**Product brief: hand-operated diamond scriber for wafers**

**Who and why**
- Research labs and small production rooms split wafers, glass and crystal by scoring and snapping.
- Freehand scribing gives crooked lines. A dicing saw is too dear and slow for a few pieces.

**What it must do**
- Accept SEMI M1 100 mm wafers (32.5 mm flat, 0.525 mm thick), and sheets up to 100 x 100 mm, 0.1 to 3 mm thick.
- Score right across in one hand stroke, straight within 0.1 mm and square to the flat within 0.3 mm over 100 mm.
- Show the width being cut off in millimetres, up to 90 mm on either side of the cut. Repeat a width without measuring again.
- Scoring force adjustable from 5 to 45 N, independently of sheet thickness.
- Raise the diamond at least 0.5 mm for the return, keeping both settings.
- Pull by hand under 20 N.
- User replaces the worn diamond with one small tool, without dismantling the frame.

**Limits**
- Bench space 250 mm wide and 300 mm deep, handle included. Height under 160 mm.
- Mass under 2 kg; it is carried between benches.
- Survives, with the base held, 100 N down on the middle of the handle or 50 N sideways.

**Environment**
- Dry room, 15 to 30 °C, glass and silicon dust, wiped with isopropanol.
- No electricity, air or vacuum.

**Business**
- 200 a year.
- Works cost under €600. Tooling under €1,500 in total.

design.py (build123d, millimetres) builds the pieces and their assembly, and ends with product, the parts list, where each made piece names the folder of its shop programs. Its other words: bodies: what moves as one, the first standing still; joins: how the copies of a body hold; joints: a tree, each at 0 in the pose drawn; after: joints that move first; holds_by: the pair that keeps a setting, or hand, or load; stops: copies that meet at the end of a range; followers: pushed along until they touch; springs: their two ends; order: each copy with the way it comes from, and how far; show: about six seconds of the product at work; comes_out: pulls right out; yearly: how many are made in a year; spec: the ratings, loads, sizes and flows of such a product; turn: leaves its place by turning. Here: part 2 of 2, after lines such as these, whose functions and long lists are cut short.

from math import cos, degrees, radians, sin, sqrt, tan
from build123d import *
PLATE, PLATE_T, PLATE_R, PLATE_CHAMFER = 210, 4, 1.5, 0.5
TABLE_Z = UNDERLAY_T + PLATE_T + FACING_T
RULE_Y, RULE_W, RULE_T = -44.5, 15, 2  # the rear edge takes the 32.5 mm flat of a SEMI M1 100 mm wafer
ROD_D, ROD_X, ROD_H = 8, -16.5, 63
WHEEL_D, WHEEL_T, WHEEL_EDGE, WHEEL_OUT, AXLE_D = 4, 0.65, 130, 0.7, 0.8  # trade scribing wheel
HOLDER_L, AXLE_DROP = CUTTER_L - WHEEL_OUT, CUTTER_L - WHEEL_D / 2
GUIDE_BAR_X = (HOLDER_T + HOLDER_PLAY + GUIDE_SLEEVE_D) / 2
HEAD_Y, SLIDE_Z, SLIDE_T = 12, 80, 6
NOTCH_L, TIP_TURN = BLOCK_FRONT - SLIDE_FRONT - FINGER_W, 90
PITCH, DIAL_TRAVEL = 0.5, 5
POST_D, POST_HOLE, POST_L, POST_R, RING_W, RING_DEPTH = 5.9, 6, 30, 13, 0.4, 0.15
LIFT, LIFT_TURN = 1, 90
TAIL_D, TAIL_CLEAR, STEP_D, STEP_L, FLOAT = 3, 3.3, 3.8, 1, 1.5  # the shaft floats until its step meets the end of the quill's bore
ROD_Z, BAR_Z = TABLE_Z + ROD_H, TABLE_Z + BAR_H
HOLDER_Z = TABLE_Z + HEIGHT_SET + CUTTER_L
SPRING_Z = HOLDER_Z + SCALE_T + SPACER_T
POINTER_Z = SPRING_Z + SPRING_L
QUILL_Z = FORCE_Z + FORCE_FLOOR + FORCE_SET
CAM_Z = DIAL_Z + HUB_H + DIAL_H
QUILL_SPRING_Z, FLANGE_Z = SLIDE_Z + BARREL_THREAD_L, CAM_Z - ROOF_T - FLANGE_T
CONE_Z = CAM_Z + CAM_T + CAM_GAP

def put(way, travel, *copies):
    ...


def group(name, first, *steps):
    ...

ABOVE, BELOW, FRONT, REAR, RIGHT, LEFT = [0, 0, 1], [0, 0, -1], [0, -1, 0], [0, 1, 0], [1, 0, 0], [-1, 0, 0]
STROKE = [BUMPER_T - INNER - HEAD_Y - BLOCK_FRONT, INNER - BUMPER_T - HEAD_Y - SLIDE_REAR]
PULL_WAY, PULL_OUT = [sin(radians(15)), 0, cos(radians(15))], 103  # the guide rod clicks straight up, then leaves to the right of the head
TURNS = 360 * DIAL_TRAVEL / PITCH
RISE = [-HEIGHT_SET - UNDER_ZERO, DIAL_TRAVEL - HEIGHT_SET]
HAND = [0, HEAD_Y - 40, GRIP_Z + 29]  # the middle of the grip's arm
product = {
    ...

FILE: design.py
    "joins": [
        ["Underlay-1", "Base plate-1", "glue"], ["Facing-1", "Base plate-1", "glue"],
        ["Left rule-1", "Base plate-1", "glue"], ["Right rule-1", "Base plate-1", "glue"],
        ["Cap-1", "Front upright-1", "press"],
        ["Rod seat-1", "Front upright-1", "glue"], ["Rod seat-2", "Rear upright-1", "glue"],
        ["Key magnet-1", "Rear upright-1", "glue"], ["Hex key-1", "Key magnet-1", "magnet"],
        ["Bumper-1", "Slide rod-1", "press"], ["Bumper-2", "Slide rod-1", "press"],
        *[[f"Ball-{n}", "Handle cone-1", "press"] for n in (1, 2, 3)],
        ["Support sleeve-1", "Support rod-1", "press"], ["Guide sleeve-1", "Guide rod-1", "press"],  # slid on loose and shrunk by heat
        ["Linear bushing-1", "Slide-1", "glue"], ["Barrel-1", "Slide-1", "glue"], ["Height scale-1", "Cam plate-1", "press"],
        ["Cutter holder-1", "Axle-1", "stake"], ["Spacer-1", "Shaft-1", "press"], ["Force scale-1", "Spacer-1", "glue"],
        *[[f"Guide magnet-{n}", "Facing-1", "magnet"] for n in (1, 2, 3, 4)],  # they pull through shoe and pad
        *[[f"Guide pad-{n}", f"Guide shoe-{n}", "glue"] for n in (1, 2)],
        *[[f"Guide magnet-{n}", f"Guide {piece}-{(n + 1) // 2}", "glue"] for n in (1, 2, 3, 4) for piece in ("shoe", "yoke")],
    ],
    "joints": [
        {"name": "stroke", "type": "turn-slide", "on": "frame", "moves": "slide", "at": [ROD_X, HEAD_Y, ROD_Z], "axis": REAR,
         "range": {"slide": STROKE, "turn": [-TIP_TURN, 0]}, "after": {"guide rod": PULL_OUT, "stroke.slide": STROKE[0]}},  # only the tipping waits for these
        {"name": "height", "type": "screw", "on": "slide", "moves": "height dial", "at": [0, HEAD_Y, SLIDE_Z], "axis": ABOVE, "pitch": PITCH,
         "range": [-720, TURNS - 360], "holds_by": ["Quill-1", "Height dial-1"],
         "after": {"handle": LIFT_TURN}},  # unlifted it turns as far, but the wheel lands on the table a turn before the stop
        {"name": "quill", "type": "slide", "on": "slide", "moves": "quill", "at": [0, HEAD_Y, SLIDE_Z], "axis": ABOVE, "range": RISE},
        {"name": "force", "type": "screw", "on": "quill", "moves": "force dial", "at": [0, HEAD_Y, QUILL_Z], "axis": BELOW, "pitch": PITCH,
         "range": [-360, TURNS - 360], "holds_by": ["Force dial-1", "Quill-1"]},
        {"name": "rise", "type": "slide", "on": "slide", "moves": "cam plate", "at": [0, HEAD_Y - POST_R, SLIDE_Z], "axis": ABOVE, "range": RISE},
        {"name": "lift", "type": "slide", "on": "quill", "moves": "cutter", "at": [0, HEAD_Y, CAM_Z], "axis": ABOVE,
         "range": [0, FLOAT]},  # the cam lifts the shaft by its clip; a sheet under the wheel lifts it too, and leaves the handle down
        {"name": "handle", "type": "hinge", "on": "cutter", "moves": "handle", "at": [0, HEAD_Y, CONE_Z], "axis": ABOVE, "range": [0, LIFT_TURN],
         "holds_by": ["Ball-1", "Cam plate-1"]},
        {"name": "wheel", "type": "hinge", "on": "cutter", "moves": "wheel", "at": [0, HEAD_Y, HOLDER_Z - AXLE_DROP], "axis": RIGHT},
        {"name": "guide rod", "type": "slide", "on": "frame", "moves": "guide rod", "at": [GUIDE_BAR_X, 0, BAR_Z], "axis": PULL_WAY,
         "range": [0, PULL_OUT], "comes_out": True, "holds_by": ["Rod seat-1", "Guide rod-1"]},
    ],
    "stops": [
        {"joint": "stroke.slide", "at": STROKE[0], "between": ["Linear bushing-1", "Bumper-1"]},
        {"joint": "stroke.slide", "at": STROKE[1], "between": ["Linear bushing-1", "Bumper-2"]},
        {"joint": "stroke.turn", "at": -TIP_TURN, "between": ["Slide-1", "Front upright-1"]},
        {"joint": "height", "at": -720, "between": ["Height dial-1", "Slide-1"]},
        {"joint": "rise", "at": RISE[1], "between": ["Post clip-1", "Slide-1"]},
        {"joint": "force", "at": -360, "between": ["Force dial-1", "Quill-1"]},
        {"joint": "force", "at": TURNS - 360, "between": ["Stop screw-1", "Quill-1"]},
        {"joint": "lift", "at": FLOAT, "between": ["Shaft-1", "Quill-1"]},
        *[{"joint": "handle", "at": at, "between": ["Handle cone-1", "Height scale-1"]} for at in (0, LIFT_TURN)],
    ],
    "followers": [
        {"joint": "quill", "between": ["Quill-1", "Height dial-1"], "toward": 1},
        {"joint": "rise", "between": ["Cam plate-1", "Height dial-1"], "toward": -1},
        {"joint": "lift", "between": ["Ball-1", "Cam plate-1"], "toward": -1},
    ],
    "springs": [{"copy": "Spring-1", "from": ["cutter", [0, HEAD_Y, SPRING_Z]], "to": ["force dial", [0, HEAD_Y, POINTER_Z]]},
                {"copy": "Quill spring-1", "from": ["slide", [0, HEAD_Y, QUILL_SPRING_Z]], "to": ["quill", [0, HEAD_Y, FLANGE_Z]]}],
    "order": [
        {"put": ["Base plate-1"]}, put(ABOVE, 10, "Facing-1"), put(ABOVE, 10, "Left rule-1", "Right rule-1"),
        group("cutter", "Cutter holder-1", put(BELOW, 10, "Scribing wheel-1"), put(RIGHT, 10, "Axle-1")),
        group("cam", "Cam plate-1", put(BELOW, 10, "Height scale-1")),
        group("cone", "Handle cone-1", put(BELOW, 10, "Ball-1", "Ball-2", "Ball-3")),
        group("plunger", "Shaft-1", put(BELOW, 15, "Spacer-1"), put(ABOVE, 95, "Spring-1"), put(ABOVE, 80, "Pointer washer-1")),
        group("head", "Slide-1", put(REAR, 50, "Linear bushing-1"), put(ABOVE, 10, "Barrel-1"), put(ABOVE, 10, "Quill spring-1"),
              put(ABOVE, 45, "Quill-1"), put(ABOVE, 40, "Height dial-1"), put(BELOW, 20, "Force dial-1"), put(REAR, 10, "Stop screw-1"),
              put(ABOVE, 50, "@cam"), put(RIGHT, 15, "Post clip-1"), put(ABOVE, 20, "@cone"),
              put(BELOW, 75, "@plunger"), put(RIGHT, 10, "Shaft clip-1"), put(ABOVE, 15, "Grip-1"), put(LEFT, 15, "Grip screw-1"),
              put(BELOW, 35, "Force scale-1"), put(BELOW, 10, "@cutter"), put(REAR, 10, "Cutter screw-1")),
        group("support", "Support rod-1", put(REAR, 200, "Support sleeve-1"), put(FRONT, 15, "Collar-1"), put(REAR, 15, "Collar-2")),
        group("rear", "Rear upright-1", put(FRONT, 20, "Rod seat-2")),
        group("bridge", "Front upright-1", put(REAR, 20, "Rod seat-1"), put(REAR, 10, "Slide rod-1"), put(FRONT, 20, "Rod screw-1"),
              put(REAR, 200, "Bumper-1"), put(REAR, 140, "@head"), put(REAR, 10, "Bumper-2"),
              {"put": ["@support"], "path": [[0, 10, 0], [-40, 0, 0]]}, put(REAR, 15, "@rear"), put(REAR, 20, "Rod screw-2")),
        put(ABOVE, 20, "@bridge"), put(BELOW, 20, *[f"Upright screw-{n}" for n in (1, 2, 3, 4)]), put(BELOW, 10, "Underlay-1"),
        put(FRONT, 10, "Cap-1"), put(REAR, 10, "Key magnet-1"), put(REAR, 10, "Hex key-1"),
        group("guide rod", "Guide rod-1", put(REAR, 200, "Guide sleeve-1")),
        put(PULL_WAY, PULL_OUT, "@guide rod"), put(LEFT, 25, "Collar screw-1", "Collar screw-2"),
        *[step for n in (1, 2) for step in (
            group(f"guide {n}", f"Guide yoke-{n}", put(ABOVE, 10, f"Guide knob-{n}"), put(BELOW, 15, f"Knob screw-{n}"),
                  put(BELOW, 10, f"Guide magnet-{2 * n - 1}", f"Guide magnet-{2 * n}"),
                  put(BELOW, 10, f"Guide shoe-{n}"), put(BELOW, 10, f"Guide pad-{n}")),
            put(ABOVE, 20, f"@guide {n}"))],
    ],
    "show": [
        {"move": {"height": -60, "force": 720}, "seconds": 0.8},
        {"move": {"handle": LIFT_TURN}, "seconds": 0.7},
        {"move": {"stroke.slide": STROKE[1]}, "seconds": 1},
        {"move": {"handle": 0}, "seconds": 0.7},
        {"move": {"stroke.slide": STROKE[0], "wheel": round(degrees((STROKE[1] - STROKE[0]) / (WHEEL_D / 2)))}, "seconds": 2.5, "steady": True},
        {"move": {"handle": LIFT_TURN}, "seconds": 0.7},
    ],
    "spec": {
        "size": [PLATE, PLATE, 138], "grams": 1370, "wafer": 100, "range_c": [15, 30],
        "mates": [["Facing-1", "wafer chuck 100", [0, RULE_Y + 50, TABLE_Z], ABOVE]],
        "work": [{"drive": "handle", "by": "hand", "out": "lift", "travel": LIFT, "newtons": 50},
                 {"drive": "height", "by": "finger", "out": "rise", "travel": DIAL_TRAVEL}],
        "loads": [{"on": "Cutter holder-1", "newtons": 50, "way": ABOVE, "at": [0, HEAD_Y, HOLDER_Z - AXLE_DROP]},
                  {"on": "Grip-1", "newtons": 100, "way": BELOW, "at": HAND}, {"on": "Grip-1", "newtons": 50, "way": FRONT, "at": HAND},
                  {"joint": "handle", "newton_metres": 3}],
    },
}
